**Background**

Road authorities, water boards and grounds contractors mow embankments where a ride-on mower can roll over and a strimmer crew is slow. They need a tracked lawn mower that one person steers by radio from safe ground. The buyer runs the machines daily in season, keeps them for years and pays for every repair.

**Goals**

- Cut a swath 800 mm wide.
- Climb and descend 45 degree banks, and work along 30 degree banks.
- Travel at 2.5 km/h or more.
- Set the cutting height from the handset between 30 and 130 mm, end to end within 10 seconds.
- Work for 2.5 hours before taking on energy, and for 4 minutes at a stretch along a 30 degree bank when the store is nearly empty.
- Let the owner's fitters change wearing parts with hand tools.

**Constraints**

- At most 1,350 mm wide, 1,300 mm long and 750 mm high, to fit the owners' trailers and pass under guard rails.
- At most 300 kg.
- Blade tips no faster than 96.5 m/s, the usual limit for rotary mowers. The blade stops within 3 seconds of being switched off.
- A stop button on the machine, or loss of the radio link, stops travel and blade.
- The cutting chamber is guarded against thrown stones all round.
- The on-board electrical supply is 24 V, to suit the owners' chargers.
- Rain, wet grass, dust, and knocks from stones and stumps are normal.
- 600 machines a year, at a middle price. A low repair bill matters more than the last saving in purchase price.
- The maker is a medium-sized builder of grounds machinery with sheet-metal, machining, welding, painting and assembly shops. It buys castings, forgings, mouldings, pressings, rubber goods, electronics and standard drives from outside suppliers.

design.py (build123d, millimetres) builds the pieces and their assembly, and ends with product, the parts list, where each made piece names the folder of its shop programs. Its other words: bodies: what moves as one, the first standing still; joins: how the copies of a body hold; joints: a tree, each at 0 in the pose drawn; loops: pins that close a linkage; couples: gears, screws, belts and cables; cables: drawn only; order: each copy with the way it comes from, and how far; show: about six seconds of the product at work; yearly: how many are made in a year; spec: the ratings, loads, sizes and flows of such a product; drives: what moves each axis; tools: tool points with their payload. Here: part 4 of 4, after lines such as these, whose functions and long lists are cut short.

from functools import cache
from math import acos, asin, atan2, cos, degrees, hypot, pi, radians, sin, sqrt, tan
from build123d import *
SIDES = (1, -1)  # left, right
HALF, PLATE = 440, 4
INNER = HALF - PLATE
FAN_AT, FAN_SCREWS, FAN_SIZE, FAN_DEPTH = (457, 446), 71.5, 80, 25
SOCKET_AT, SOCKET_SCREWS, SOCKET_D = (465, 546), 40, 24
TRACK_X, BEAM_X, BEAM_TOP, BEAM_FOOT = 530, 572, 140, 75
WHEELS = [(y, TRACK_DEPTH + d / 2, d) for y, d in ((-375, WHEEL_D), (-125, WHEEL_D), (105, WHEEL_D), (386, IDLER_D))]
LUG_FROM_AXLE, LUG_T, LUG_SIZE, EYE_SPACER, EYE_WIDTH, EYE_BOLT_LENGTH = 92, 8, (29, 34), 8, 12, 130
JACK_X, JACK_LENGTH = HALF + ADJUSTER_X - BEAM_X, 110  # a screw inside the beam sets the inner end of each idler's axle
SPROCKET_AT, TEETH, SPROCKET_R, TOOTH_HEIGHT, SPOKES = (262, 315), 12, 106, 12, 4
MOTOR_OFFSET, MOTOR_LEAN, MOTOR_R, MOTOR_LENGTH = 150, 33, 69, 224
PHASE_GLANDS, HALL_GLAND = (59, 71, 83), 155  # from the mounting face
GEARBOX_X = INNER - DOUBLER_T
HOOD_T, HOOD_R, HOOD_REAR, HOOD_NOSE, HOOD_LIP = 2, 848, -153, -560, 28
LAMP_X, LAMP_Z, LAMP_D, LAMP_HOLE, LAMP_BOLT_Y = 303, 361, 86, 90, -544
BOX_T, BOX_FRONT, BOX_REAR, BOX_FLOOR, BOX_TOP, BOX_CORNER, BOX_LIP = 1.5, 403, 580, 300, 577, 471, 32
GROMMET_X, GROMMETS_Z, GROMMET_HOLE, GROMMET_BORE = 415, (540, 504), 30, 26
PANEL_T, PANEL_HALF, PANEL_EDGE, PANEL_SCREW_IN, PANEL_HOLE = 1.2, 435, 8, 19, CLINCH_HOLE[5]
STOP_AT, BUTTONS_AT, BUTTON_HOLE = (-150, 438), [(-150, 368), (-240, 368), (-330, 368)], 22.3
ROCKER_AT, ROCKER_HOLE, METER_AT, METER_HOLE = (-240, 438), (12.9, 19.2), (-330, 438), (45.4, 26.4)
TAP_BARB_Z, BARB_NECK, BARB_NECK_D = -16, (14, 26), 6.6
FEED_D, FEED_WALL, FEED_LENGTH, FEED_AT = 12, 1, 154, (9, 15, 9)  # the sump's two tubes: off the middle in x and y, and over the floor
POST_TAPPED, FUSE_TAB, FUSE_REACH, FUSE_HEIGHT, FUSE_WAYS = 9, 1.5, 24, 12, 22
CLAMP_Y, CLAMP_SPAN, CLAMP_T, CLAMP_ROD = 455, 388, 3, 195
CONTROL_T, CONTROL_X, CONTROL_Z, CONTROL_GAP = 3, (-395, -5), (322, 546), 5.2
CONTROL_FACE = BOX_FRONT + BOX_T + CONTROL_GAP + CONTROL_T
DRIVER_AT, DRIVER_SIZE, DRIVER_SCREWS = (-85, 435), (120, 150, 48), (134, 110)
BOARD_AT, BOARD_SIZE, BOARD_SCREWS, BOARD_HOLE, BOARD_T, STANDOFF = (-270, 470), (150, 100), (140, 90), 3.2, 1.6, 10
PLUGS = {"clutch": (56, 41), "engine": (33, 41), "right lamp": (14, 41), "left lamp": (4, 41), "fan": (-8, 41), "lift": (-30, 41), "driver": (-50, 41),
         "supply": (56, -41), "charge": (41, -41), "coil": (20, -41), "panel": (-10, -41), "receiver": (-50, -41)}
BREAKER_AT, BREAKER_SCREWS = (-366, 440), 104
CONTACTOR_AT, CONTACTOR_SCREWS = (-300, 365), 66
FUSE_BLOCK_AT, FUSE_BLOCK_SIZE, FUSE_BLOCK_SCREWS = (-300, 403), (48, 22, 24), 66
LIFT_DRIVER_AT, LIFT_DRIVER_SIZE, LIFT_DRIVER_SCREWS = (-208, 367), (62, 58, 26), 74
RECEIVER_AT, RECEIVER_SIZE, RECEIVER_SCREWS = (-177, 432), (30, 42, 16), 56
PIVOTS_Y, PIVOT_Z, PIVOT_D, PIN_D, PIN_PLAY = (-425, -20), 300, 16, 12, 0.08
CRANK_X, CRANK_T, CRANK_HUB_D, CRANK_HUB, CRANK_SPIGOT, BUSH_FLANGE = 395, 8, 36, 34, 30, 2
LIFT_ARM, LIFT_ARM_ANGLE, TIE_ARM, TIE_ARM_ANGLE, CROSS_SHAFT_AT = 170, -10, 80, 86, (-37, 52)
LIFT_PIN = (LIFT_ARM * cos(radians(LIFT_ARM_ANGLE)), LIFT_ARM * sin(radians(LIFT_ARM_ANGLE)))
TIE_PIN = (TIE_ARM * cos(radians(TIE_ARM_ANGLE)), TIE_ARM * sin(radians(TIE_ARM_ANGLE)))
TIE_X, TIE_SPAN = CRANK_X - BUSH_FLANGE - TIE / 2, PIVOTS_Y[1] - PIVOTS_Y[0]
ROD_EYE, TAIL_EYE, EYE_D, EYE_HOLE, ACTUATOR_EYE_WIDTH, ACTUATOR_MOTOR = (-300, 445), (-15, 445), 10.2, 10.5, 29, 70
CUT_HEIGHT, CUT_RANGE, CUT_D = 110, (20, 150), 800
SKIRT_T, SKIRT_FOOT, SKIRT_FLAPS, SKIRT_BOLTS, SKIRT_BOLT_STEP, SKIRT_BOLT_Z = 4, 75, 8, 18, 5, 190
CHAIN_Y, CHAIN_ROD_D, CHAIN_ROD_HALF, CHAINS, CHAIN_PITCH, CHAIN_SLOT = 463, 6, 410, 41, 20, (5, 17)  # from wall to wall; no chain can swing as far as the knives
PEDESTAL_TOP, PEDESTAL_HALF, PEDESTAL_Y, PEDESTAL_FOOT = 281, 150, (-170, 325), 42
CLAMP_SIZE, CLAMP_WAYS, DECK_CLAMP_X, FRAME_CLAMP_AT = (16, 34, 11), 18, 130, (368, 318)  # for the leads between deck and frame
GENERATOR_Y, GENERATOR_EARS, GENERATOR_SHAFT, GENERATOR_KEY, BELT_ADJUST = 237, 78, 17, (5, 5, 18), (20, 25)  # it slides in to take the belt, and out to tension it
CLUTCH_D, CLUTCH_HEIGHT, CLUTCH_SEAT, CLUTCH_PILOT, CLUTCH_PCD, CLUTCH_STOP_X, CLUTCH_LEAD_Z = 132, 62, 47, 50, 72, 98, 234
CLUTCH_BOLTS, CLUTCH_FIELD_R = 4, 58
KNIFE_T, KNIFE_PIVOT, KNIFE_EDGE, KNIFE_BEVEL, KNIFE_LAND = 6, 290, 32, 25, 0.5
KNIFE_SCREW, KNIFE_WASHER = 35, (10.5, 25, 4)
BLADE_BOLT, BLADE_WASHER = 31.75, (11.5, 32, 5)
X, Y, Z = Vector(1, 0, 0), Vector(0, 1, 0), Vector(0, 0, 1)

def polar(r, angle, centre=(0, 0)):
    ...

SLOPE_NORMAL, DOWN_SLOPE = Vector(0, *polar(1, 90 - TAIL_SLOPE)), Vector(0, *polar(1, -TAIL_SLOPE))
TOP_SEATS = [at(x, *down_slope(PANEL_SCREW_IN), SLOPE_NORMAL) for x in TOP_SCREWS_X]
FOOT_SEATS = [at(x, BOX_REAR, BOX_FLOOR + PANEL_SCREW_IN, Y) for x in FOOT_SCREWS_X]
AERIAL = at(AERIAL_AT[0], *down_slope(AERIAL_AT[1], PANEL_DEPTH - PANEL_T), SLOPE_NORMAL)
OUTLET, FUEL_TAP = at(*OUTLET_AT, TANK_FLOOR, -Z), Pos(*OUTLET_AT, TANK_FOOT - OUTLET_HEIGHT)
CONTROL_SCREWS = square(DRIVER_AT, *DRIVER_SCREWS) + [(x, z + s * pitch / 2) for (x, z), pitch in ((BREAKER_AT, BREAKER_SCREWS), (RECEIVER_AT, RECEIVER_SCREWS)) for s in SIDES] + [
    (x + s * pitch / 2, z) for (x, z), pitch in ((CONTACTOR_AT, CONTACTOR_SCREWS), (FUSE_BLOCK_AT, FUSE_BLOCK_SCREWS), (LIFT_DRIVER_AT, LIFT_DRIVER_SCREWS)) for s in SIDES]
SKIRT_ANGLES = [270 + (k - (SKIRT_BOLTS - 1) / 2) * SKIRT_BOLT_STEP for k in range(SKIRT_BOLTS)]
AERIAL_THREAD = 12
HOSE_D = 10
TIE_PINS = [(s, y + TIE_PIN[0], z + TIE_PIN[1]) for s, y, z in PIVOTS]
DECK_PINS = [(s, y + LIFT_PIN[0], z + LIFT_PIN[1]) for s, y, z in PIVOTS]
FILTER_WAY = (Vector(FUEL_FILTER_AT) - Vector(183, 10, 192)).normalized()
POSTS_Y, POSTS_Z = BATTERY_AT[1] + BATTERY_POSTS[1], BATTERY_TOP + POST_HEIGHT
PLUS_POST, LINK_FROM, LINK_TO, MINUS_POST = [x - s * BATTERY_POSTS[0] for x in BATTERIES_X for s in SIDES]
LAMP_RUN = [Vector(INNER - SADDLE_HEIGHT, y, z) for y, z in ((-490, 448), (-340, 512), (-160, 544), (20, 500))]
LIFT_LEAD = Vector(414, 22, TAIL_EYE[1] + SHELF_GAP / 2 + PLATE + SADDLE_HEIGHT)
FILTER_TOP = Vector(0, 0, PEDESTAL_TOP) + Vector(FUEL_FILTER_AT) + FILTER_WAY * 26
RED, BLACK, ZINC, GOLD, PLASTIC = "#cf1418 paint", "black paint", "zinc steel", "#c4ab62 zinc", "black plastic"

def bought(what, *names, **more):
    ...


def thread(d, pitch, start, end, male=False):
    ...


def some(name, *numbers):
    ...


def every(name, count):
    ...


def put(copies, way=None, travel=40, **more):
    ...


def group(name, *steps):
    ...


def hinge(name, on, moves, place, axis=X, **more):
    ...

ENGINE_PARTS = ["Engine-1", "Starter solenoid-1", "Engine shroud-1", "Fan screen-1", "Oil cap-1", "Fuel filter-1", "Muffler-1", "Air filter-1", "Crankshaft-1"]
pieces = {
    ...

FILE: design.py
    **bought("parallel key DIN 6885 5 x 5 x 18", "Generator key", material="steel C45", finish="steel"),
    **bought("eye bolt DIN 444 M10 x 130", "Eye bolt", material="bolt steel 23MnB4", finish="blackened steel", threads=[thread(10, 1.5, (25, 0, 0), (EYE_BOLT_LENGTH, 0, 0), True)]),
    **bought("hexagon bolt 7/16-20 UNF x 1.25 inch", "Blade bolt", material="bolt steel 23MnB4", finish=GOLD, threads=[thread(11.11, 1.27, (0, 0, 0), (0, 0, -BLADE_BOLT), True)]),
    **bought("hardened washer 11.5 x 32 x 5", "Blade washer", material="steel C45", finish=ZINC),
    **bought("washer DIN 7349 10.5 x 25 x 4", "Knife washer", material="steel C45", finish=ZINC),
    **bought("coach bolt ISO 8678 M8 x 30", "Generator bolt", material="bolt steel 23MnB4", finish=ZINC, threads=[thread(8, 1.25, (0, 0, -8), (0, 0, -30), True)]),
    **bought("hexagon bolt ISO 4014 M10 x 55", "Rod bolt", material="bolt steel 23MnB4", finish="blackened steel", threads=[thread(10, 1.5, (0, 0, -29), (0, 0, -55), True)]),
    **bought("hexagon bolt ISO 4014 M10 x 100", "Tail bolt", material="bolt steel 23MnB4", finish="blackened steel", threads=[thread(10, 1.5, (0, 0, -74), (0, 0, -100), True)]),
    # Bolts are of grade 8.8, the knives' of 10.9. Those without a lock nut, but for the battery's terminals, are set with medium thread locker.
    **bought("ISO4017 M5x8", "Terminal bolt"),  # the leads' ring lugs under these are left out
    **bought("ISO4017 M6x10", "Tank bolt"),
    **bought("ISO4017 M6x12", "Hood bolt", "Lamp bolt", finish=GOLD),
    **bought("ISO4017 M6x12", "Cover bolt", "Guard bolt"),
    **bought("ISO4017 M6x16", "Post bolt"),
    **bought("ISO4017 M6x20", "Skirt bolt", finish=GOLD),
    **bought(f"ROD M6x{CLAMP_ROD}", "Clamp rod"),
    **bought("ISO4017 M8x20", "Pedestal bolt", "Hub bolt"),
    **bought("ISO4017 M8x25", "Gearbox bolt"),
    **bought("ISO4017 M10x25", "Inner axle bolt", "Roller bolt", finish=GOLD),
    **bought("ISO4017 M10x25", "Sprocket bolt", "Engine bolt"),
    **bought("ISO4017 M10x45", "Idler bolt", finish=GOLD),
    **bought("ISO4017 M10x45", "Reaction bolt"),
    **bought(f"ISO4017 M10x{JACK_LENGTH}", "Jack screw"),
    **bought("ISO4017 M12x35", "Carrier bolt"),
    **bought(f"ISO10642 M10x{KNIFE_SCREW}", "Knife bolt"),
    **bought("ISO7045 M3x8", "Board screw"),
    **bought("ISO7045 M4x8", "Unit screw"),
    **bought("ISO7045 M4x16", "Socket screw"),
    **bought("ISO7045 M4x20", "Inlet screw"),
    **bought("ISO7045 M4x40", "Fan screw"),
    **bought("ISO7045 M5x10", "Panel screw"),
    **bought("ISO7045 M5x16", "Clamp screw"),
    **bought("ISO4032 M6", "Spacer nut"),
    **bought("ISO4032 M10", "Adjuster nut", finish="blackened steel"),
    **bought("ISO4032 M10", "Jack nut"),
    **bought("ISO10511 M4", "Fan nut", "Side nut"),
    **bought("ISO7040 M6", "Skirt nut", "Clamp nut", "Control nut"),
    **bought("ISO7040 M8", "Pedestal nut", "Generator nut"),
    **bought("ISO7040 M10", "Actuator nut"),  # run up snug, so that the eyes turn on the bolts' plain shanks
    **bought("ISO7040 M10", "Knife nut", "Reaction nut"),
    **bought("ISO7040 M12", "Pulley nut", "Carrier nut"),
    **bought("ISO7089 M6", "Hood washer", finish=GOLD),
    **bought("ISO7089 M8", "Generator washer"),
    **bought("ISO7089 M10", "Inner axle washer", "Roller washer", "Idler washer", finish=GOLD),
    **bought("ISO7089 M10", "Adjuster washer"),
    **bought("ISO7089 M12", "Link washer", "Pulley washer"),
    **bought("ISO7089 M16", "Pivot washer"),
    **bought("DIN6799 9", "Link clip"),
    **bought("DIN6799 12", "Pivot clip"),
    **bought("CLINCH M5", "Panel nut"),
    **bought("CLINCH M6", "Tank nut", "Guard nut"),
    **bought("STUD M6x20", "Control stud"),
    **bought("STANDOFF M3x10", "Standoff"),
}


def lift_pose(height):
    """How far the actuators run out from where they stand, for that height of cut."""
    turn = degrees(asin((LIFT_PIN[1] + height - CUT_HEIGHT) / LIFT_ARM)) - LIFT_ARM_ANGLE
    eye = Vector(ROD_EYE) - Vector(TIE_PIN) + Vector(polar(TIE_ARM, TIE_ARM_ANGLE + turn))
    return round((eye - Vector(TAIL_EYE)).length - (Vector(ROD_EYE) - Vector(TAIL_EYE)).length, 1)


STROKE = [lift_pose(height) for height in CUT_RANGE]
MOWING = lift_pose(40)


def crank_parts(k):
    """What is fixed to the crank on pivot k."""
    return [f"{'Front' if k % 2 else 'Rear'} crank-{(k + 1) // 2}", f"Crank hub-{k}", *some("Pivot bush", 2 * k - 1, 2 * k), *some("Link bush", k, k + 4)]


def link_pin_parts(k):
    return [f"Tie pin-{k}" if k <= 4 else f"Deck pin-{k - 4}", f"Link washer-{k}", f"Link clip-{k}"]


bodies = {
    "frame": [],
    "front cranks": [*crank_parts(1), *crank_parts(3), "Cross shaft-1"],
    "deck": ["Deck-1", "Deck rim-1", *every("Deck rib", 2), *every("Deck brace", 2), *every("Bow rib", 2), *every("Deck lug", 4), *[c for k in range(5, 9) for c in link_pin_parts(k)],
             "Skirt-1", "Skirt strip-1", *every("Skirt bolt", SKIRT_BOLTS), *every("Skirt nut", SKIRT_BOLTS), "Chain rod-1", *every("Guard chain", CHAINS),
             "Pedestal-1", *every("Pedestal bolt", 6), *every("Pedestal nut", 6), *every("Belt guard", 2), *every("Guard bolt", 4), *every("Guard nut", 4), *ENGINE_PARTS[:-1], *every("Engine bolt", 4),
             "Clutch field-1", "Clutch grommet-1", "Reaction bolt-1", "Reaction nut-1", *every("Lead clamp", 2), *every("Clamp screw", 2), *every("Deck shim", 4),
             "Generator-1", "Terminal block-1", *[c for name in ("bolt", "washer", "nut") for c in every(f"Generator {name}", 2)], "Hose clip-2",
             "Belt-1", *every("Cover post", 4), *every("Post bolt", 4), "Generator cover-1", *every("Cover bolt", 4)],
    "blade": ["Crankshaft-1", "Crank key-1", "Engine pulley-1", "Clutch rotor-1", "Blade hub-1", *every("Hub bolt", CLUTCH_BOLTS), "Blade carrier-1", "Blade bar-1", "Blade washer-1", "Blade bolt-1",
              *[c for name in ("Carrier bolt", "Carrier nut", "Knife bush", "Knife bolt", "Knife washer", "Knife nut") for c in every(name, 2)]],
    "generator rotor": ["Generator shaft-1", "Generator key-1", "Generator pulley-1", "Pulley washer-1", "Pulley nut-1"],
    "knife 1": ["Knife-1"],
    "knife 2": ["Knife-2"],
}

# The lift's hinges have no range of their own: the actuators' limit switches keep the cranks to 48 degrees
joints = [
    hinge("front cranks", "frame", "front cranks", (0, PIVOTS_Y[0], PIVOT_Z)),
    hinge("deck", "front cranks", "deck", (0, *DECK_PINS[0][1:])),
    hinge("blade", "deck", "blade", (0, 0, PEDESTAL_TOP), -Z),
    hinge("generator", "deck", "generator rotor", (0, GENERATOR_Y, PEDESTAL_TOP), -Z),
    *[hinge(f"knife {k}", "blade", f"knife {k}", (s * KNIFE_PIVOT, 0, CUT_HEIGHT), Z) for k, s in enumerate(SIDES, 1)],
]
couples = [{"follows": "generator", "drive": "blade", "between": ["Generator pulley-1", "Engine pulley-1"], "belt": "Belt-1"}]
# 2200 rpm gives 92 m/s at the tips. Without current the clutch lets go and its brake stops the blade's 0.16 kg m2 in 2.3 s.
drives = [{"joint": "blade", "by": ["Engine-1", "Crankshaft-1"], "rated": 26, "peak": 28, "speed": 2200 * 6, "brake": True}]
loops, order = [], []
PANEL_NUTS, PANEL_SCREWS = [every(f"Panel {name}", len(TOP_SEATS + FOOT_SEATS)) for name in ("nut", "screw")]
TOP_NUTS, FOOT_NUTS = PANEL_NUTS[:len(TOP_SEATS)], PANEL_NUTS[len(TOP_SEATS):]

# Frame, hood, tank, deck and cranks are MIG welded, then coated; the meshes are spot welded, and the chain rod is tacked on with its chains.
joins = [["Blade hub-1", "Blade carrier-1", "weld"], ["Rocker switch-1", "Rear panel-1", "snap"], ["Meter-1", "Rear panel-1", "snap"]]
for host, how, copies in (
    ("Rear panel-1", "press", TOP_NUTS),
    ("Box top-1", "glue", ["Top seal-1"]),
    ("Box tray-1", "press", [*FOOT_NUTS, *every("Tank nut", 4), *every("Control stud", 4)]),
    ("Box tray-1", "weld", ["Box top-1", "Cross member-2", "Battery tray-1"]),
    ("Box tray-1", "snap", every("Grommet", 4)),
    ("Control plate-1", "press", every("Standoff", 4)),
    ("Hood-1", "weld", [*every("Hood rib", 2), "Middle mesh-1", "Left mesh-1", "Right mesh-1"]),
    ("Tank shell-1", "weld", [*every("Tank end", 2), "Tank back-1", "Filler neck-1", "Tank outlet-1", "Tank sump-1"]),
    ("Tank sump-1", "weld", every("Sump tube", 2)),
    ("Tank back-1", "weld", every("Tank end", 2)),
    ("Deck-1", "weld", ["Deck rim-1", *every("Deck rib", 2), *every("Deck brace", 2), *every("Bow rib", 2), *every("Deck lug", 4), "Chain rod-1"]),
    ("Deck rim-1", "weld", every("Bow rib", 2)),
    ("Deck brace-1", "weld", every("Bow rib", 2)),
    ("Deck-1", "press", every("Guard nut", 4)),
    ("Pedestal-1", "snap", ["Clutch grommet-1"]),
    ("Cross shaft-1", "weld", every("Front crank", 2)),
    ("Chain rod-1", "linked", every("Guard chain", CHAINS)),
):
    joins += [[copy, host, how] for copy in copies]
for k in range(1, 5):
    plate, hub, *bushes = crank_parts(k)
    joins += [[hub, plate, "weld"], *[[bush, hub if "Pivot" in bush else plate, "press"] for bush in bushes], [f"Pivot clip-{k}", f"Pivot pin-{k}", "snap"]]
joins += [[link_pin_parts(k)[2], link_pin_parts(k)[0], "snap"] for k in range(1, 9)]

running_gear, lift_pins, actuators = [], [], []
for n, (side, hand) in enumerate(zip(SIDES, ("left", "right")), 1):
    out, plate, beam, member = side * X, *[f"{hand.title()} {name}-1" for name in ("side plate", "track beam", "side member")]
    pair = (2 * n - 1, 2 * n)
    shelves, posts, bosses, doubler = some("Actuator shelf", *pair), some("Side post", 3 * n - 2, 3 * n - 1, 3 * n), some("Pivot boss", *pair), f"Gearbox doubler-{n}"
    outside, jack_lugs = [*some("Gusset", *pair), f"Front rib-{n}"], some("Tension lug", *[k + 4 for k in pair])
    inside = [*bosses, *posts, f"Actuator boss-{n}", *shelves, *some("Hood peg", *pair)]
    joins += [[copy, plate, "weld"] for copy in (beam, member, doubler, *outside, *jack_lugs, *inside, *every("Cross member", 2), "Box tray-1", "Box top-1", f"Panel ledge-{n}")]
    joins += [[copy, member, "weld"] for copy in (*bosses, *posts, doubler, "Cross member-1")] + [[doubler, "Cross member-2", "weld"]]
    joins += [[copy, beam, "weld"] for copy in outside + some("Tension lug", *pair)] + [[copy, f"Tie bar-{n}", "weld"] for copy in some("Tie cheek", *pair)]
    joins += [*[[f"Actuator cheek-{n}", shelf, "weld"] for shelf in shelves], [f"Cable clip-{n}", plate, "clamp"], [f"Side seal-{n}", f"Panel ledge-{n}", "glue"]]
    joins += [[f"Cable saddle-{4 * n - k}", plate if k else shelves[0], "glue"] for k in range(4)]
    order += [group(f"{hand} side", put(plate), put(jack_lugs, out), put(beam, out, 60), put(outside + some("Tension lug", *pair), out), put(inside, -out, 80),
                    put([member, f"Actuator cheek-{n}"], -out), put([doubler, f"Panel ledge-{n}"], -out))]

    # The track, its sprocket and its four wheels
    sprocket_joint = f"{hand} sprocket"
    bodies[sprocket_joint] = [f"{name}-{n}" for name in ("Gearmotor shaft", "Sprocket key", "Sprocket", "Sprocket washer", "Sprocket bolt")]
    joints += [hinge(sprocket_joint, "frame", sprocket_joint, (side * TRACK_X, *SPROCKET_AT))]
    drives += [{"joint": sprocket_joint, "by": [f"Gearmotor-{n}", f"Gearmotor shaft-{n}"], "rated": 115, "peak": 200, "speed": 450, "brake": True}]
    for k, inboard in zip(pair, (1, -1)):
        near, far = (2 * k - 1, 2 * k)[::inboard]
        running_gear += [group(f"jack {k}", put(f"Jack screw-{k}"), put(f"Jack nut-{far}", -inboard * Y, 100)), put(f"@jack {k}", inboard * Y, 90), put(f"Jack nut-{near}", -inboard * Y, 80)]
    for i, role in enumerate(("front idler", "front roller", "rear roller", "rear idler")):
        k, name = 4 * (n - 1) + i + 1, f"{hand} {role}"
        tyre = f"Rear idler-{n}" if i == 3 else f"Road wheel-{3 * (n - 1) + i + 1}"
        rings = [[f"Bearing outer ring-{j}", f"Bearing inner ring-{j}"] for j in (2 * k - 1, 2 * k)]
        bodies[name] = [tyre, rings[0][0], rings[1][0], f"Circlip-{k}"]
        joints += [hinge(name, "frame", name, (side * TRACK_X, *WHEELS[i][:2]))]
        couples += [{"follows": name, "drive": sprocket_joint, "between": [tyre, f"Sprocket-{n}"], "belt": f"Track-{n}"}]  # the track runs round, but is drawn standing
        joins += [[f"Circlip-{k}", tyre, "snap"]] + [join for outer, inner in rings for join in ([outer, tyre, "press"], [inner, f"Axle-{k}", "press"])]
        running_gear += [group(name, put(tyre), put(rings[0], out, 50), put(f"Bearing spacer-{k}", out), put(rings[1], out), put(f"Circlip-{k}", out, 20),
                               put(f"Axle-{k}", -out, 90), put(f"Axle sleeve-{k}", out)), put(f"@{name}", -Z, 130)]
    axles = range(4 * n - 3, 4 * n + 1)
    running_gear += [put(some("Axle shim", *axles), -Z, 60), put(some("Inner axle washer", *axles), -out), put(some("Inner axle bolt", *axles), -out),
                     put(some("Roller washer", *pair), out), put(some("Roller bolt", *pair), out)]
    for k, inboard in zip(pair, (1, -1)):
        near, far = (2 * k - 1, 2 * k)[::inboard]
        running_gear += [group(f"adjuster {k}", put(f"Eye bolt-{k}"), put(f"Adjuster nut-{near}", inboard * Y, 60), put(f"Adjuster washer-{near}", inboard * Y, 60)),
                         put(f"Eye spacer-{k}", out), put(f"@adjuster {k}", -inboard * Y, 60), put(f"Idler washer-{k}", out), put(f"Idler bolt-{k}", out, 60),
                         put(f"Adjuster washer-{far}", inboard * Y, 45), put(f"Adjuster nut-{far}", inboard * Y, 45)]
    running_gear += [put([f"Gearmotor-{n}", f"Gearmotor shaft-{n}"], -out, 125), put(some("Gearbox bolt", *axles), out), put(f"Sprocket key-{n}", Z, 15), put(f"Sprocket-{n}", out, 60),
                     put(f"Sprocket washer-{n}", out), put(f"Sprocket bolt-{n}", out), put(f"Track-{n}", in_place="wound")]  # the endless track is levered on with the idlers drawn in

    # The lift on this side: rear crank, tie bar and actuator
    crank_body, tie_body, case, rod = [f"{hand} {name}" for name in ("rear crank", "tie bar", "actuator", "lift")]
    unit = [f"Actuator {name}-{n}" for name in ("case", "motor", "tube", "rod")]
    bodies |= {crank_body: crank_parts(2 * n), case: unit[:3], rod: unit[3:],
               tie_body: [f"Tie bar-{n}", *some("Tie cheek", *pair), *[c for k in pair for c in link_pin_parts(k)], f"Rod bolt-{n}", f"Actuator nut-{n + 2}"]}
    joints += [hinge(crank_body, "frame", crank_body, (side * CRANK_X, PIVOTS_Y[1], PIVOT_Z)), hinge(tie_body, "front cranks", tie_body, (side * CRANK_X, *TIE_PINS[0][1:])),
               hinge(case, "frame", case, (side * TIE_X, *TAIL_EYE)),
               {"name": rod, "type": "slide", "on": case, "moves": rod, "at": [side * TIE_X, *ROD_EYE], "axis": [0, -1, 0], "range": STROKE}]
    loops += [{"between": between, "at": [side * x, *place], "axis": list(X)} for between, x, place in (
        (["deck", crank_body], CRANK_X, DECK_PINS[1][1:]), ([tie_body, crank_body], CRANK_X, TIE_PINS[1][1:]), ([rod, tie_body], TIE_X, ROD_EYE))]
    drives += [{"joint": rod, "by": unit[2:], "rated": 2500, "peak": 3000, "speed": 8, "brake": True}]  # the brake is the self-locking screw
    crank_plate, hub, *bushes = crank_parts(2 * n)
    lift_pins += [group(crank_body, put(crank_plate), put(hub, -out), put(bushes[0], out), put(bushes[1:], -out)), put(f"@{crank_body}", -out, 60),
                  put(some("Pivot shim", *pair), Z), put(some("Pivot pin", *pair), out, 90), put(some("Pivot washer", *pair), -out), put(some("Pivot clip", *pair), Z, 25),
                  group(tie_body, put(f"Tie bar-{n}"), put(some("Tie cheek", *pair), Z)), put(f"@{tie_body}", -out, 60),
                  *[step for k, way in zip(pair, (out, -out)) for step in (put(f"Tie pin-{k}", way, 60), put(f"Link washer-{k}", -way, 20), put(f"Link clip-{k}", Z, 20))]]
    hung, out_of_bay = [k + 4 for k in pair], [list(-100 * out), [0, -100, 0], [0, 0, 350]]
    actuators += [put(some("Deck shim", *pair), path=[[0, 0, 35], *out_of_bay]), put(some("Deck pin", *pair), -out),
                  put(some("Link washer", *hung), path=[list(8 * out), [0, 0, 50], *out_of_bay]), put(some("Link clip", *hung), Z, 20),
                  put(unit, path=[[0, -35, 0], [0, 0, 60]]), put(f"Rod bolt-{n}", out, 70), put(f"Tail bolt-{n}", out, 110), put(some("Actuator nut", n, n + 2), -out, 25)]

order += [
    group("box", put("Box tray-1"), put("Battery tray-1", Z), put(FOOT_NUTS, -Y, 20), put(every("Tank nut", 4), Y, 20), put(every("Control stud", 4), -Y, 30), put("Box top-1", Z), put("Cross member-2", -Z)),
    put("@left side"), put(["Cross member-1"], -X), put("@box", -X), put("@right side", -X),
    put(every("Grommet", 4), -Y, 20), put(every("Cable clip", 2), -Z, 20), put(every("Side seal", 2), DOWN_SLOPE), put("Top seal-1", DOWN_SLOPE),
    *[put(f"{name}-{k}", way, 25) for k, way in ((3, -X), (4, X)) for name in ("Lead clamp", "Clamp screw")],
    put(some("Cable saddle", 1, 2, 3), -X, 20), put(some("Cable saddle", 5, 6, 7), X, 20), put(some("Cable saddle", 4, 8), Z, 15),
    group("sump", put("Tank sump-1"), put("Sump tube-1", X, FEED_LENGTH), put("Sump tube-2", -X, FEED_LENGTH)),
    group("tank", put("Tank shell-1"), put("Filler neck-1", Z), put("Tank outlet-1", -Z), put("@sump", Y, 70), put(every("Tank end", 2), Y, 70), put("Tank back-1", Y),
          put("Fuel tap-1", -Z, 20), put("Hose clip-1", X, 25)),
    put("@tank", -Y, 60), put(every("Tank bolt", 4), -Y, 110),
    group("front cranks", put("Cross shaft-1"), *[step for k, out in ((1, X), (3, -X)) for step in (put(crank_parts(k)[0], out), put(crank_parts(k)[1], -out))],
          *[step for k, out in ((1, X), (3, -X)) for step in (put(crank_parts(k)[2], out), put(crank_parts(k)[3:], -out))]),
    put("@front cranks", -Z, 300),
    *lift_pins, *running_gear,
    group("power unit", put("Pedestal-1"), put(ENGINE_PARTS, Z, 100), put(every("Engine bolt", 4), -Z), put("Hose clip-2", FILTER_WAY), put("Crank key-1", X, 15), put("Engine pulley-1", -Z, 90),
          put(["Generator-1", "Terminal block-1", "Generator shaft-1"], Z, 70), put(every("Generator bolt", 2), -Z), put(every("Generator washer", 2), Z), put(every("Generator nut", 2), Z),
          put("Generator key-1", X, 15), put("Generator pulley-1", -Z, 60), put("Pulley washer-1", -Z), put("Pulley nut-1", -Z),
          put("Belt-1", in_place="wound"),  # the endless belt is laid on with the generator slid forward
          put(["Clutch field-1", "Clutch rotor-1"], -Z, 80), put("Blade washer-1", -Z), put("Blade bolt-1", -Z, 50), put("Clutch grommet-1", -X, 20),
          put(every("Lead clamp", 2), Z), put(every("Clamp screw", 2), Z), put(every("Cover post", 4), Z), put(every("Post bolt", 4), -Z), put("Generator cover-1", Z, 120), put(every("Cover bolt", 4), Z)),
    group("hub", put("Blade carrier-1"), put("Blade hub-1", Z)),
    group("blade bar", put("Blade bar-1"), put(every("Knife", 2), -Z), put(every("Knife bush", 2), -Z), put(every("Knife bolt", 2), -Z, 50), put(every("Knife washer", 2), Z), put(every("Knife nut", 2), Z)),
    group("deck", put("Deck-1"), put(["Deck rim-1", *every("Deck rib", 2)], -Z), put(every("Deck brace", 2), -Z), put(every("Bow rib", 2), -Z, 50), put(every("Deck lug", 4), Z), put(every("Guard nut", 4), -Z, 20),
          put(every("Guard chain", CHAINS), -Z), put("Chain rod-1", X, 2 * CHAIN_ROD_HALF), put("Skirt-1", -Y), put("Skirt strip-1", -Y),
          *[put(f"{name}-{k}", (*polar(way, a), 0), 25) for k, a in enumerate(SKIRT_ANGLES, 1) for name, way in (("Skirt bolt", 1), ("Skirt nut", -1))],
          put("Reaction bolt-1", -Z, 60), put("Reaction nut-1", Z, 50), put(every("Belt guard", 2), Z), put(every("Guard bolt", 4), Z, 25),
          put("@power unit", Z, 130), put(every("Pedestal bolt", 6), Z, 25), put(every("Pedestal nut", 6), -Z),
          put("@hub", -Z, 90), *[put(some("Hub bolt", k, k + 1), path=[[0, 0, -24], [0, way * 70, 0], [0, 0, -100]]) for k, way in ((1, 1), (3, -1))],
          put("@blade bar", -Z, 60), put(every("Carrier bolt", 2), -Z, 50), put(every("Carrier nut", 2), Z, 25)),
    put("@deck", -Z, 600),
    *actuators,
    put("Box fan-1", X), put(every("Fan screw", 4), path=[[45, 0, 0], [0, 200, 0]]), put(every("Fan nut", 4), -X, 15),
    put(["Air inlet-1", "Charging socket-1"], X), put([*every("Inlet screw", 4), *every("Socket screw", 2)], X), put(every("Side nut", 6), path=[[-30, 0, 0], [0, 200, 0]]),
    group("controls", put("Control plate-1"), put(every("Standoff", 4), -Y, 20), put(["Travel driver-1", "Breaker-1", "Contactor-1", "Fuse block-1", "Lift driver-1", "Receiver-1", "Main board-1"], Y),
          put([*every("Unit screw", len(CONTROL_SCREWS)), *every("Board screw", 4)], Y)),
    put(every("Spacer nut", 4), Y, 25), put("@controls", path=[[0, 110, 0], [0, 0, 12], [0, 200, 0]]), put(every("Control nut", 4), Y, 20),
    put(every("Battery", 2), path=[[0, 0, 35], [0, 200, 0]]), put(every("Clamp rod", 2), path=[[0, 0, 45], [0, 200, 0]]), put(some("Clamp nut", 1, 2), -Z, 20),
    put("Battery clamp-1", path=[[0, 0, 18], [0, 200, 0]]), put(some("Clamp nut", 3, 4), Z, 20),
    put("Battery fuse-1", Y, 100), put(every("Terminal bolt", 4), path=[[0, 0, 22], [0, 200, 0]]),
    group("rear panel", put("Rear panel-1"), put(TOP_NUTS, -SLOPE_NORMAL, 15), put("Aerial-1", SLOPE_NORMAL), put("Aerial nut-1", -SLOPE_NORMAL, 20),
          put(["Stop button-1", *every("Push button", 3), "Rocker switch-1", "Meter-1"], Y, 50), put(every("Button nut", 4), -Y, 50)),
    put("@rear panel", path=[list(30 * DOWN_SLOPE), [0, 120, 0]]), put(PANEL_SCREWS[:len(TOP_SEATS)], SLOPE_NORMAL), put(PANEL_SCREWS[len(TOP_SEATS):], Y),
    group("hood", put("Hood-1"), put(["Middle mesh-1", "Left mesh-1", "Right mesh-1", *every("Hood rib", 2)], Y, 60),
          *[put([f"Lamp {name}-{k}" for name in ("housing", "reflector", "lens")], Y, 60) for k in (1, 2)], put(every("Lamp bolt", 2), -Z)),
    put("@hood", Z, 320),
    *[put(some(name, *range(first, first + 5)), out) for first, out in ((1, X), (6, -X)) for name in ("Hood washer", "Hood bolt")],
    put(["Fuel cap-1", "Fuel key-1"], Z),
]


def cable(d, finish, *way):
    """Runs from corner to corner, in bends of 3.3 diameters' radius, or wider where there is room. A name among the corners is the body that carries those after it."""
    corners, body = [], "frame"
    for item in way:
        if isinstance(item, str):
            body = item
        else:
            corners.append((body, Vector(item)))
    runs = [(b - a).normalized() for (_, a), (_, b) in zip(corners, corners[1:])]
    through = [(*corners[0], runs[0])]
    room = [min(0.45 * (b - a).length, 5 * d) for (_, a), (_, b) in zip(corners, corners[1:])]
    for k, ((body, corner), before, after) in enumerate(zip(corners[1:], runs, runs[1:])):
        turn = before.get_angle(after)
        reach = max(3.3 * d * tan(radians(turn / 2)), min(room[k:k + 2]) if turn < 75 else d)
        through += [(body, corner - before * reach, before), (body, corner + after * reach, after)]
    through += [(*corners[-1], runs[-1])]
    return {"d": d, "finish": finish, "through": [[body, [round(v, 2) for v in point], [round(v, 4) for v in run]] for body, point, run in through]}


def plug(name, height=24, pin=0):
    """The last two corners of a lead that is plugged into the main board."""
    x, z, face = BOARD_AT[0] - PLUGS[name][0] + pin, BOARD_AT[1] + PLUGS[name][1], CONTROL_FACE + STANDOFF - CONTROL_T + BOARD_T
    return (x, face + height, z), (x, face, z)


def out_of_gland(distance):
    """The place (y, z) that far out of a gear motor's cable glands."""
    return polar(MOTOR_OFFSET + MOTOR_R + 8 + distance, 90 + MOTOR_LEAN, SPROCKET_AT)


def on_side(side, *corners):
    return [c if isinstance(c, str) else (side * Vector(c).X, Vector(c).Y, Vector(c).Z) for c in corners]


def from_panel(place, depth, loop_z, layer):
    """From the back of a switch in the rear panel to the panel's plug, by a loop that lets the panel be laid aside."""
    (x, z), end, near, turn, back = place, plug("panel", pin=7.5 - 3 * layer)[1], 527, -40, 484 + 4 * layer
    return cable(3, SHEATH, (x, BOX_REAR + PANEL_T - depth, z), (x, near, z), (turn, near, loop_z), (turn, back, loop_z), (end[0], back, end[2]), end)


def terminal(unit, size, dx, dz, height):
    """The last two corners of a lead that ends on the face of a unit on the control plate."""
    x, z, face = unit[0] + dx, unit[1] + dz, CONTROL_FACE + size[2]
    return (x, face + height, z), (x, face, z)


def fuse(dx, dz, height):
    return terminal(FUSE_BLOCK_AT, FUSE_BLOCK_SIZE, dx, dz, height)


def lift_terminal(dx, dz, height):
    return terminal(LIFT_DRIVER_AT, LIFT_DRIVER_SIZE, dx, dz, height)


def out_of_deck_clamp(way):
    """Through the front (-1) or rear (1) way of the left clamp on the pedestal."""
    y, z = GENERATOR_Y + way * CLAMP_WAYS / 2, PEDESTAL_TOP + CLAMP_SIZE[2] / 2
    return (96.5, y, z), (165, y, z), (200, y, 300)


def into_box(way):
    """From the deck by a slack loop, up through the front (-1) or rear (1) way of the left clamp on the frame, to the lower grommet."""
    x, y, lane, low = GEARBOX_X - CLAMP_SIZE[2] / 2, FRAME_CLAMP_AT[0] + way * CLAMP_WAYS / 2, GROMMET_X + 7.5 * way, 272
    return "frame", (326 - 9 * way, 199 + 9 * way, low), (341 - 9 * way, 306 + 6 * way, low), (x, y, low), (x, y, 355), (lane, y - 4, 420), (lane, y - 4, LOWER)


SHEATH, PLUS, ORANGE = "black rubber", "red rubber", "orange rubber"
UPPER, LOWER = GROMMETS_Z
DRIVER_X, DRIVER_Y, DRIVER_TOP, DRIVER_FOOT = [DRIVER_AT[0] + s * 32 for s in SIDES], CONTROL_FACE + 20, DRIVER_AT[1] + 87, DRIVER_AT[1] - 87
BREAKER_Y, STUD_IN, STUD_OUT, STUD_Y, STUD_Z = CONTROL_FACE + 25, CONTACTOR_AT[0] - 13, CONTACTOR_AT[0] + 13, CONTROL_FACE + 57, CONTACTOR_AT[1]
FUSES_Y, FUSES_Z, STUDS_Z = POSTS_Y + FUSE_REACH, POSTS_Z + FUSE_HEIGHT, PEDESTAL_TOP + 96
MAIN_FUSE, GENERATOR_FUSE = [PLUS_POST - s * FUSE_WAYS / 2 for s in SIDES]
TAP_BARB = FUEL_TAP.position + (BARB_NECK[0], 0, TAP_BARB_Z)
PHASE_LANES = [(7.5, -3.5, 440), (0, -8.5, 433), (-7.5, -3.5, 426)]  # off the upper grommet's middle in x and z, and y inside the box

# Rails
#   24 V battery: two 12 V 20 Ah batteries in series. On the plus post a 100 A fuse takes the 28 V 54 A generator and the starter, and a 150 A fuse the 125 A breaker; 16 mm2 leads.
#     The breaker cuts off all that follows, and leaves the generator on its battery. The generator carries the travel at 54 A; the batteries give the rest, so a long steep climb is driven slower.
#   24 V travel: behind the 150 A contactor, to the two-channel driver; 98 A at the motors' rating, 170 A for seconds.
#   24 V lift: behind the contactor, through the fuse block's 20 A fuse to the lift driver; 10 A at its current limit.
#   24 V board: behind the breaker, through the fuse block's 10 A fuse; a suppressor at the plug. The socket charges through the same fuse.
#   24 V control: the board's 3 A fuse and the rocker switch, 0.7 A; feeds the fan, the meter and the 5 V module.
#   24 V run: control rail behind the stop button; feeds the contactor's coil and the relays' coils.
#   24 V loads: the board's 7.5 A fuse and its run relay; clutch 2.1 A, lamps 1 A, fuel solenoid 0.3 A, starter's solenoid 2 A.
#   5 V: the board's module, 0.5 A, for the controller and the receiver.
# Loads
#   Gear motors: the driver's channels 1 and 2, each by three 10 mm2 phase leads (49 A, 85 A at the peak) and a lead for Hall sensors and brake. Without power the brakes close.
#   Lift actuators: a channel each of the lift driver, 3.75 A rated and 5 A at its limit, a two-core lead each; their own limit switches end the stroke.
#   Engine: the starter takes its current from the generator's plus stud and returns it by the crankcase's strap to the minus stud; the engine lead feeds the starter's and the fuel solenoid, and earths the ignition.
#   Clutch: the clutch relay, by a lead of its own. Only the handset engages it, and the controller cranks the engine only while it is off.
#   Lamps: the lamp relay, 0.5 A each. Fan, panel, receiver and the drivers' inputs: a plug each on the board, no two alike but the lamps'. The aerial is outside the box.
#   The stop button and the radio's fail-safe drop contactor, clutch and fuel solenoid, and earth the ignition; a broken lead also brakes the blade and stops the fuel.
cables = [
    # Battery, breaker, contactor and driver
    cable(8, PLUS, (MAIN_FUSE, FUSES_Y, FUSES_Z), (MAIN_FUSE, FUSES_Y, 524), (-60, POSTS_Y, 524), (-320, POSTS_Y, 524), (BREAKER_AT[0], BREAKER_Y, 522), (BREAKER_AT[0], BREAKER_Y, BREAKER_AT[1] + 41)),
    cable(8, PLUS, (LINK_FROM + 6, POSTS_Y, POSTS_Z - 5), (LINK_TO - 6, POSTS_Y, POSTS_Z - 5)),
    cable(8, PLUS, (BREAKER_AT[0], BREAKER_Y, BREAKER_AT[1] - 41), (BREAKER_AT[0], BREAKER_Y, STUD_Z), (STUD_IN - 5, STUD_Y - 2, STUD_Z)),
    cable(8, PLUS, (STUD_OUT + 5, STUD_Y - 3, STUD_Z), (-240, STUD_Y - 3, STUD_Z), (-175, 450, 316), (DRIVER_X[1], DRIVER_Y, 316), (DRIVER_X[1], DRIVER_Y, DRIVER_FOOT)),
    cable(8, SHEATH, (DRIVER_X[0] + 8, DRIVER_Y, DRIVER_FOOT), (DRIVER_X[0] + 8, DRIVER_Y, 316), (-10, 520, 316), (MINUS_POST, 520, 316), (MINUS_POST, 520, POSTS_Z - 5), (MINUS_POST, POSTS_Y + 6, POSTS_Z - 5)),
    # Generator, starter, engine and clutch
    cable(8, PLUS, "deck", (70, GENERATOR_Y - 14, STUDS_Z), (96.5, GENERATOR_Y - 14, STUDS_Z), *out_of_deck_clamp(-1),
          *into_box(-1), (GROMMET_X - 7.5, 452, LOWER), (330, FUSES_Y, 524), (GENERATOR_FUSE, FUSES_Y, 524), (GENERATOR_FUSE, FUSES_Y, FUSES_Z)),
    cable(8, SHEATH, "deck", (70, GENERATOR_Y + 14, STUDS_Z), (96.5, GENERATOR_Y + 14, STUDS_Z), *out_of_deck_clamp(1), *into_box(1), (GROMMET_X + 7.5, POSTS_Y, LOWER), (MINUS_POST + 6, POSTS_Y, POSTS_Z - 5)),
    cable(8, PLUS, "deck", (65, GENERATOR_Y - 19, STUDS_Z), (65, 150, STUDS_Z), (-135, 150, STUDS_Z), (-152, 100, STUDS_Z), (-152, 15, STUDS_Z)),
    cable(8, SHEATH, "deck", (66, GENERATOR_Y + 14, STUDS_Z - 5), (72, GENERATOR_Y + 14, 315), (72, 130, 315)),
    cable(8, SHEATH, "deck", *on_side(-1, (169, -2, 385), (198, -2, 385), (198, 120, 340), (96.5, 160, 310), *out_of_deck_clamp(1), *into_box(1), (GROMMET_X + 7.5, 474, LOWER)), *plug("engine", 53)),
    cable(8, SHEATH, "deck", *on_side(-1, (CLUTCH_FIELD_R, 0, CLUTCH_LEAD_Z), (182, 0, CLUTCH_LEAD_Z), (182, 150, 250), (215, 215, 285), *into_box(-1), (GROMMET_X - 7.5, 458, LOWER)), *plug("clutch", 38)),
    # Fuel hose, NBR, pushed over both barbs
    cable(HOSE_D, SHEATH, "deck", FILTER_TOP, FILTER_TOP + FILTER_WAY * 37, (280, 125, 310), "frame", (260, 240, 345), (260, 305, TAP_BARB.Z), (260, TAP_BARB.Y, TAP_BARB.Z), TAP_BARB),
    # The fuse block, and the supplies of board and lift driver
    cable(4, PLUS, (STUD_IN, STUD_Y - 3, STUD_Z + 5), *fuse(-18, -5, 30)),
    cable(4, PLUS, (STUD_OUT, STUD_Y - 3, STUD_Z + 5), *fuse(18, -5, 30)),
    cable(3, PLUS, *fuse(-18, 5, 15)[::-1], *plug("supply", 30, 4)),
    cable(4, PLUS, *fuse(18, 5, 19)[::-1], *lift_terminal(-20, 23, 17)),
    cable(4, SHEATH, (DRIVER_X[0] - 6, DRIVER_Y, DRIVER_FOOT), (DRIVER_X[0] - 6, DRIVER_Y, 326), (-130, 460, 330), *lift_terminal(20, -23, 21)),
    cable(3, SHEATH, (DRIVER_X[0] - 16, DRIVER_Y, DRIVER_FOOT), (DRIVER_X[0] - 16, DRIVER_Y, 335), (-105, 448, 338), (-168, 448, 340), (-168, 446, 410), (-255, 446, 416), (-305, 462, 416), *plug("supply", 41, -4)),
    # What hangs on the board in the box
    cable(3, SHEATH, (CONTACTOR_AT[0] + 4, 450, STUD_Z + 22), (CONTACTOR_AT[0] + 4, 450, 405), *plug("coil", 29)),
    cable(3, SHEATH, *lift_terminal(-7, 23, 14)[::-1], *plug("lift", 32)),
    cable(3, SHEATH, *terminal(RECEIVER_AT, RECEIVER_SIZE, 0, -10, 16)[::-1], *plug("receiver")),
    cable(3, SHEATH, (AERIAL * Pos(0, 0, -AERIAL_THREAD)).position, (AERIAL * Pos(0, 0, -30)).position, (-50, 520, 500), (-50, 478, 490), *terminal(RECEIVER_AT, RECEIVER_SIZE, 0, 10, 50)),
    cable(4, SHEATH, (DRIVER_AT[0] - DRIVER_SIZE[0] / 2, 446, 500), *plug("driver")),
    cable(3, SHEATH, (FAN_DEPTH - INNER, 470, 484), (-385, 462, 486), (-330, 446, 495), *plug("fan")),
    cable(5, SHEATH, (HALF - 24, *SOCKET_AT), (330, 474, SOCKET_AT[1]), (-200, 470, 538), (-245, 466, 490), *plug("charge", 46)),
    from_panel(BUTTONS_AT[0], 36, 368, 0),
    from_panel(BUTTONS_AT[1], 36, 392, 1),
    from_panel(BUTTONS_AT[2], 36, 416, 2),
    from_panel(STOP_AT, 42, 438, 3),
    from_panel(ROCKER_AT, 17.1, 462, 4),
    from_panel(METER_AT, 20, 486, 5),
]
for side, hand, finish, arch, block in ((1, "left", ORANGE, (318, 152, 596), DRIVER_X[0]), (-1, "right", SHEATH, (325, 158, 572), DRIVER_X[1])):
    hall_x = GEARBOX_X - HALL_GLAND
    cables += [
        cable(9, finish, *on_side(side, (hall_x, *out_of_gland(0)), (hall_x, *out_of_gland(54)), arch, (385, 215, UPPER + 4), (GROMMET_X, 268, UPPER + 4), (GROMMET_X, 440, UPPER + 4), (330, 440, 562)),
              (block + side * 90, 440, 562), (block - side * 10, DRIVER_Y, 562), (block - side * 10, DRIVER_Y, DRIVER_TOP)),
        *[cable(7, SHEATH, *on_side(side, (GEARBOX_X - gland, *out_of_gland(0)), (GEARBOX_X - gland, *out_of_gland(53)), (GEARBOX_X - gland + 40, 200, 528), (GROMMET_X + dx, 280, UPPER + dz),
                                    (GROMMET_X + dx, y, UPPER + dz), (330, y, 549.5)), (block + side * 10, y, 549.5), (block + side * 10, y, DRIVER_TOP))
          for gland, (dx, dz, y) in zip(PHASE_GLANDS, PHASE_LANES)],
        cable(6, SHEATH, f"{hand} actuator", *on_side(side, (TIE_X, -50, 469), (TIE_X, -50, 512), "frame", LIFT_LEAD - Y * 28, LIFT_LEAD + Y * 26, (424, 150, 520), (424, 215, 520),
                                                     (GROMMET_X, 320, LOWER - 6), (GROMMET_X, 432 if side > 0 else 470, LOWER - 8)),
              *([(330, 432, LOWER - 8), (0, 470, 504), (-150, 470, 504), (-165, 470, 430)] if side > 0 else [(-350, 480, 480), (-215, 474, 450)]), *lift_terminal(13 + 7 * side, 23, 32)),
        cable(5, SHEATH, *on_side(side, (LAMP_X, HOOD_NOSE + 45, LAMP_Z), (LAMP_X, -494, LAMP_Z), (400, -494, 425), *LAMP_RUN, (431, 150, 520),
                                  (431, 215, 522), (GROMMET_X, 330, LOWER + 6.5), (GROMMET_X, 436, LOWER + 6.5)), (side * 385, 457, 534), (side * 90 - 240, 458, 540), *plug(f"{hand} lamp", 32)),
    ]

product = {
    "name": "Tracked remote-control slope mower, 800 mm",
    "yearly": 600,
    "pieces": pieces,
    "bodies": bodies,
    "joins": joins,
    "joints": joints,
    "loops": loops,
    "couples": couples,
    "drives": drives,
    "tools": [{"on": "Knife-1", "at": [CUT_D / 2, 0, CUT_HEIGHT], "payload_kg": 0}],
    "cables": cables,
    "order": order,
    "show": [
        {"light": True, "seconds": 0.5},
        {"move": {"left lift": MOWING, "right lift": MOWING, "blade": 720}, "seconds": 1.5},
        {"move": {"left sprocket": 360, "right sprocket": 360, "blade": 2880}, "seconds": 2, "steady": True},
        {"move": {"left sprocket": 540, "right sprocket": 180, "blade": 3960}, "seconds": 1, "steady": True},
        {"move": {"left lift": STROKE[1], "right lift": STROKE[1], "blade": 4680}, "seconds": 1.5},
    ],
    "spec": {"grams": 230000, "size": [1200, 1160, None], "volts": 24},
}
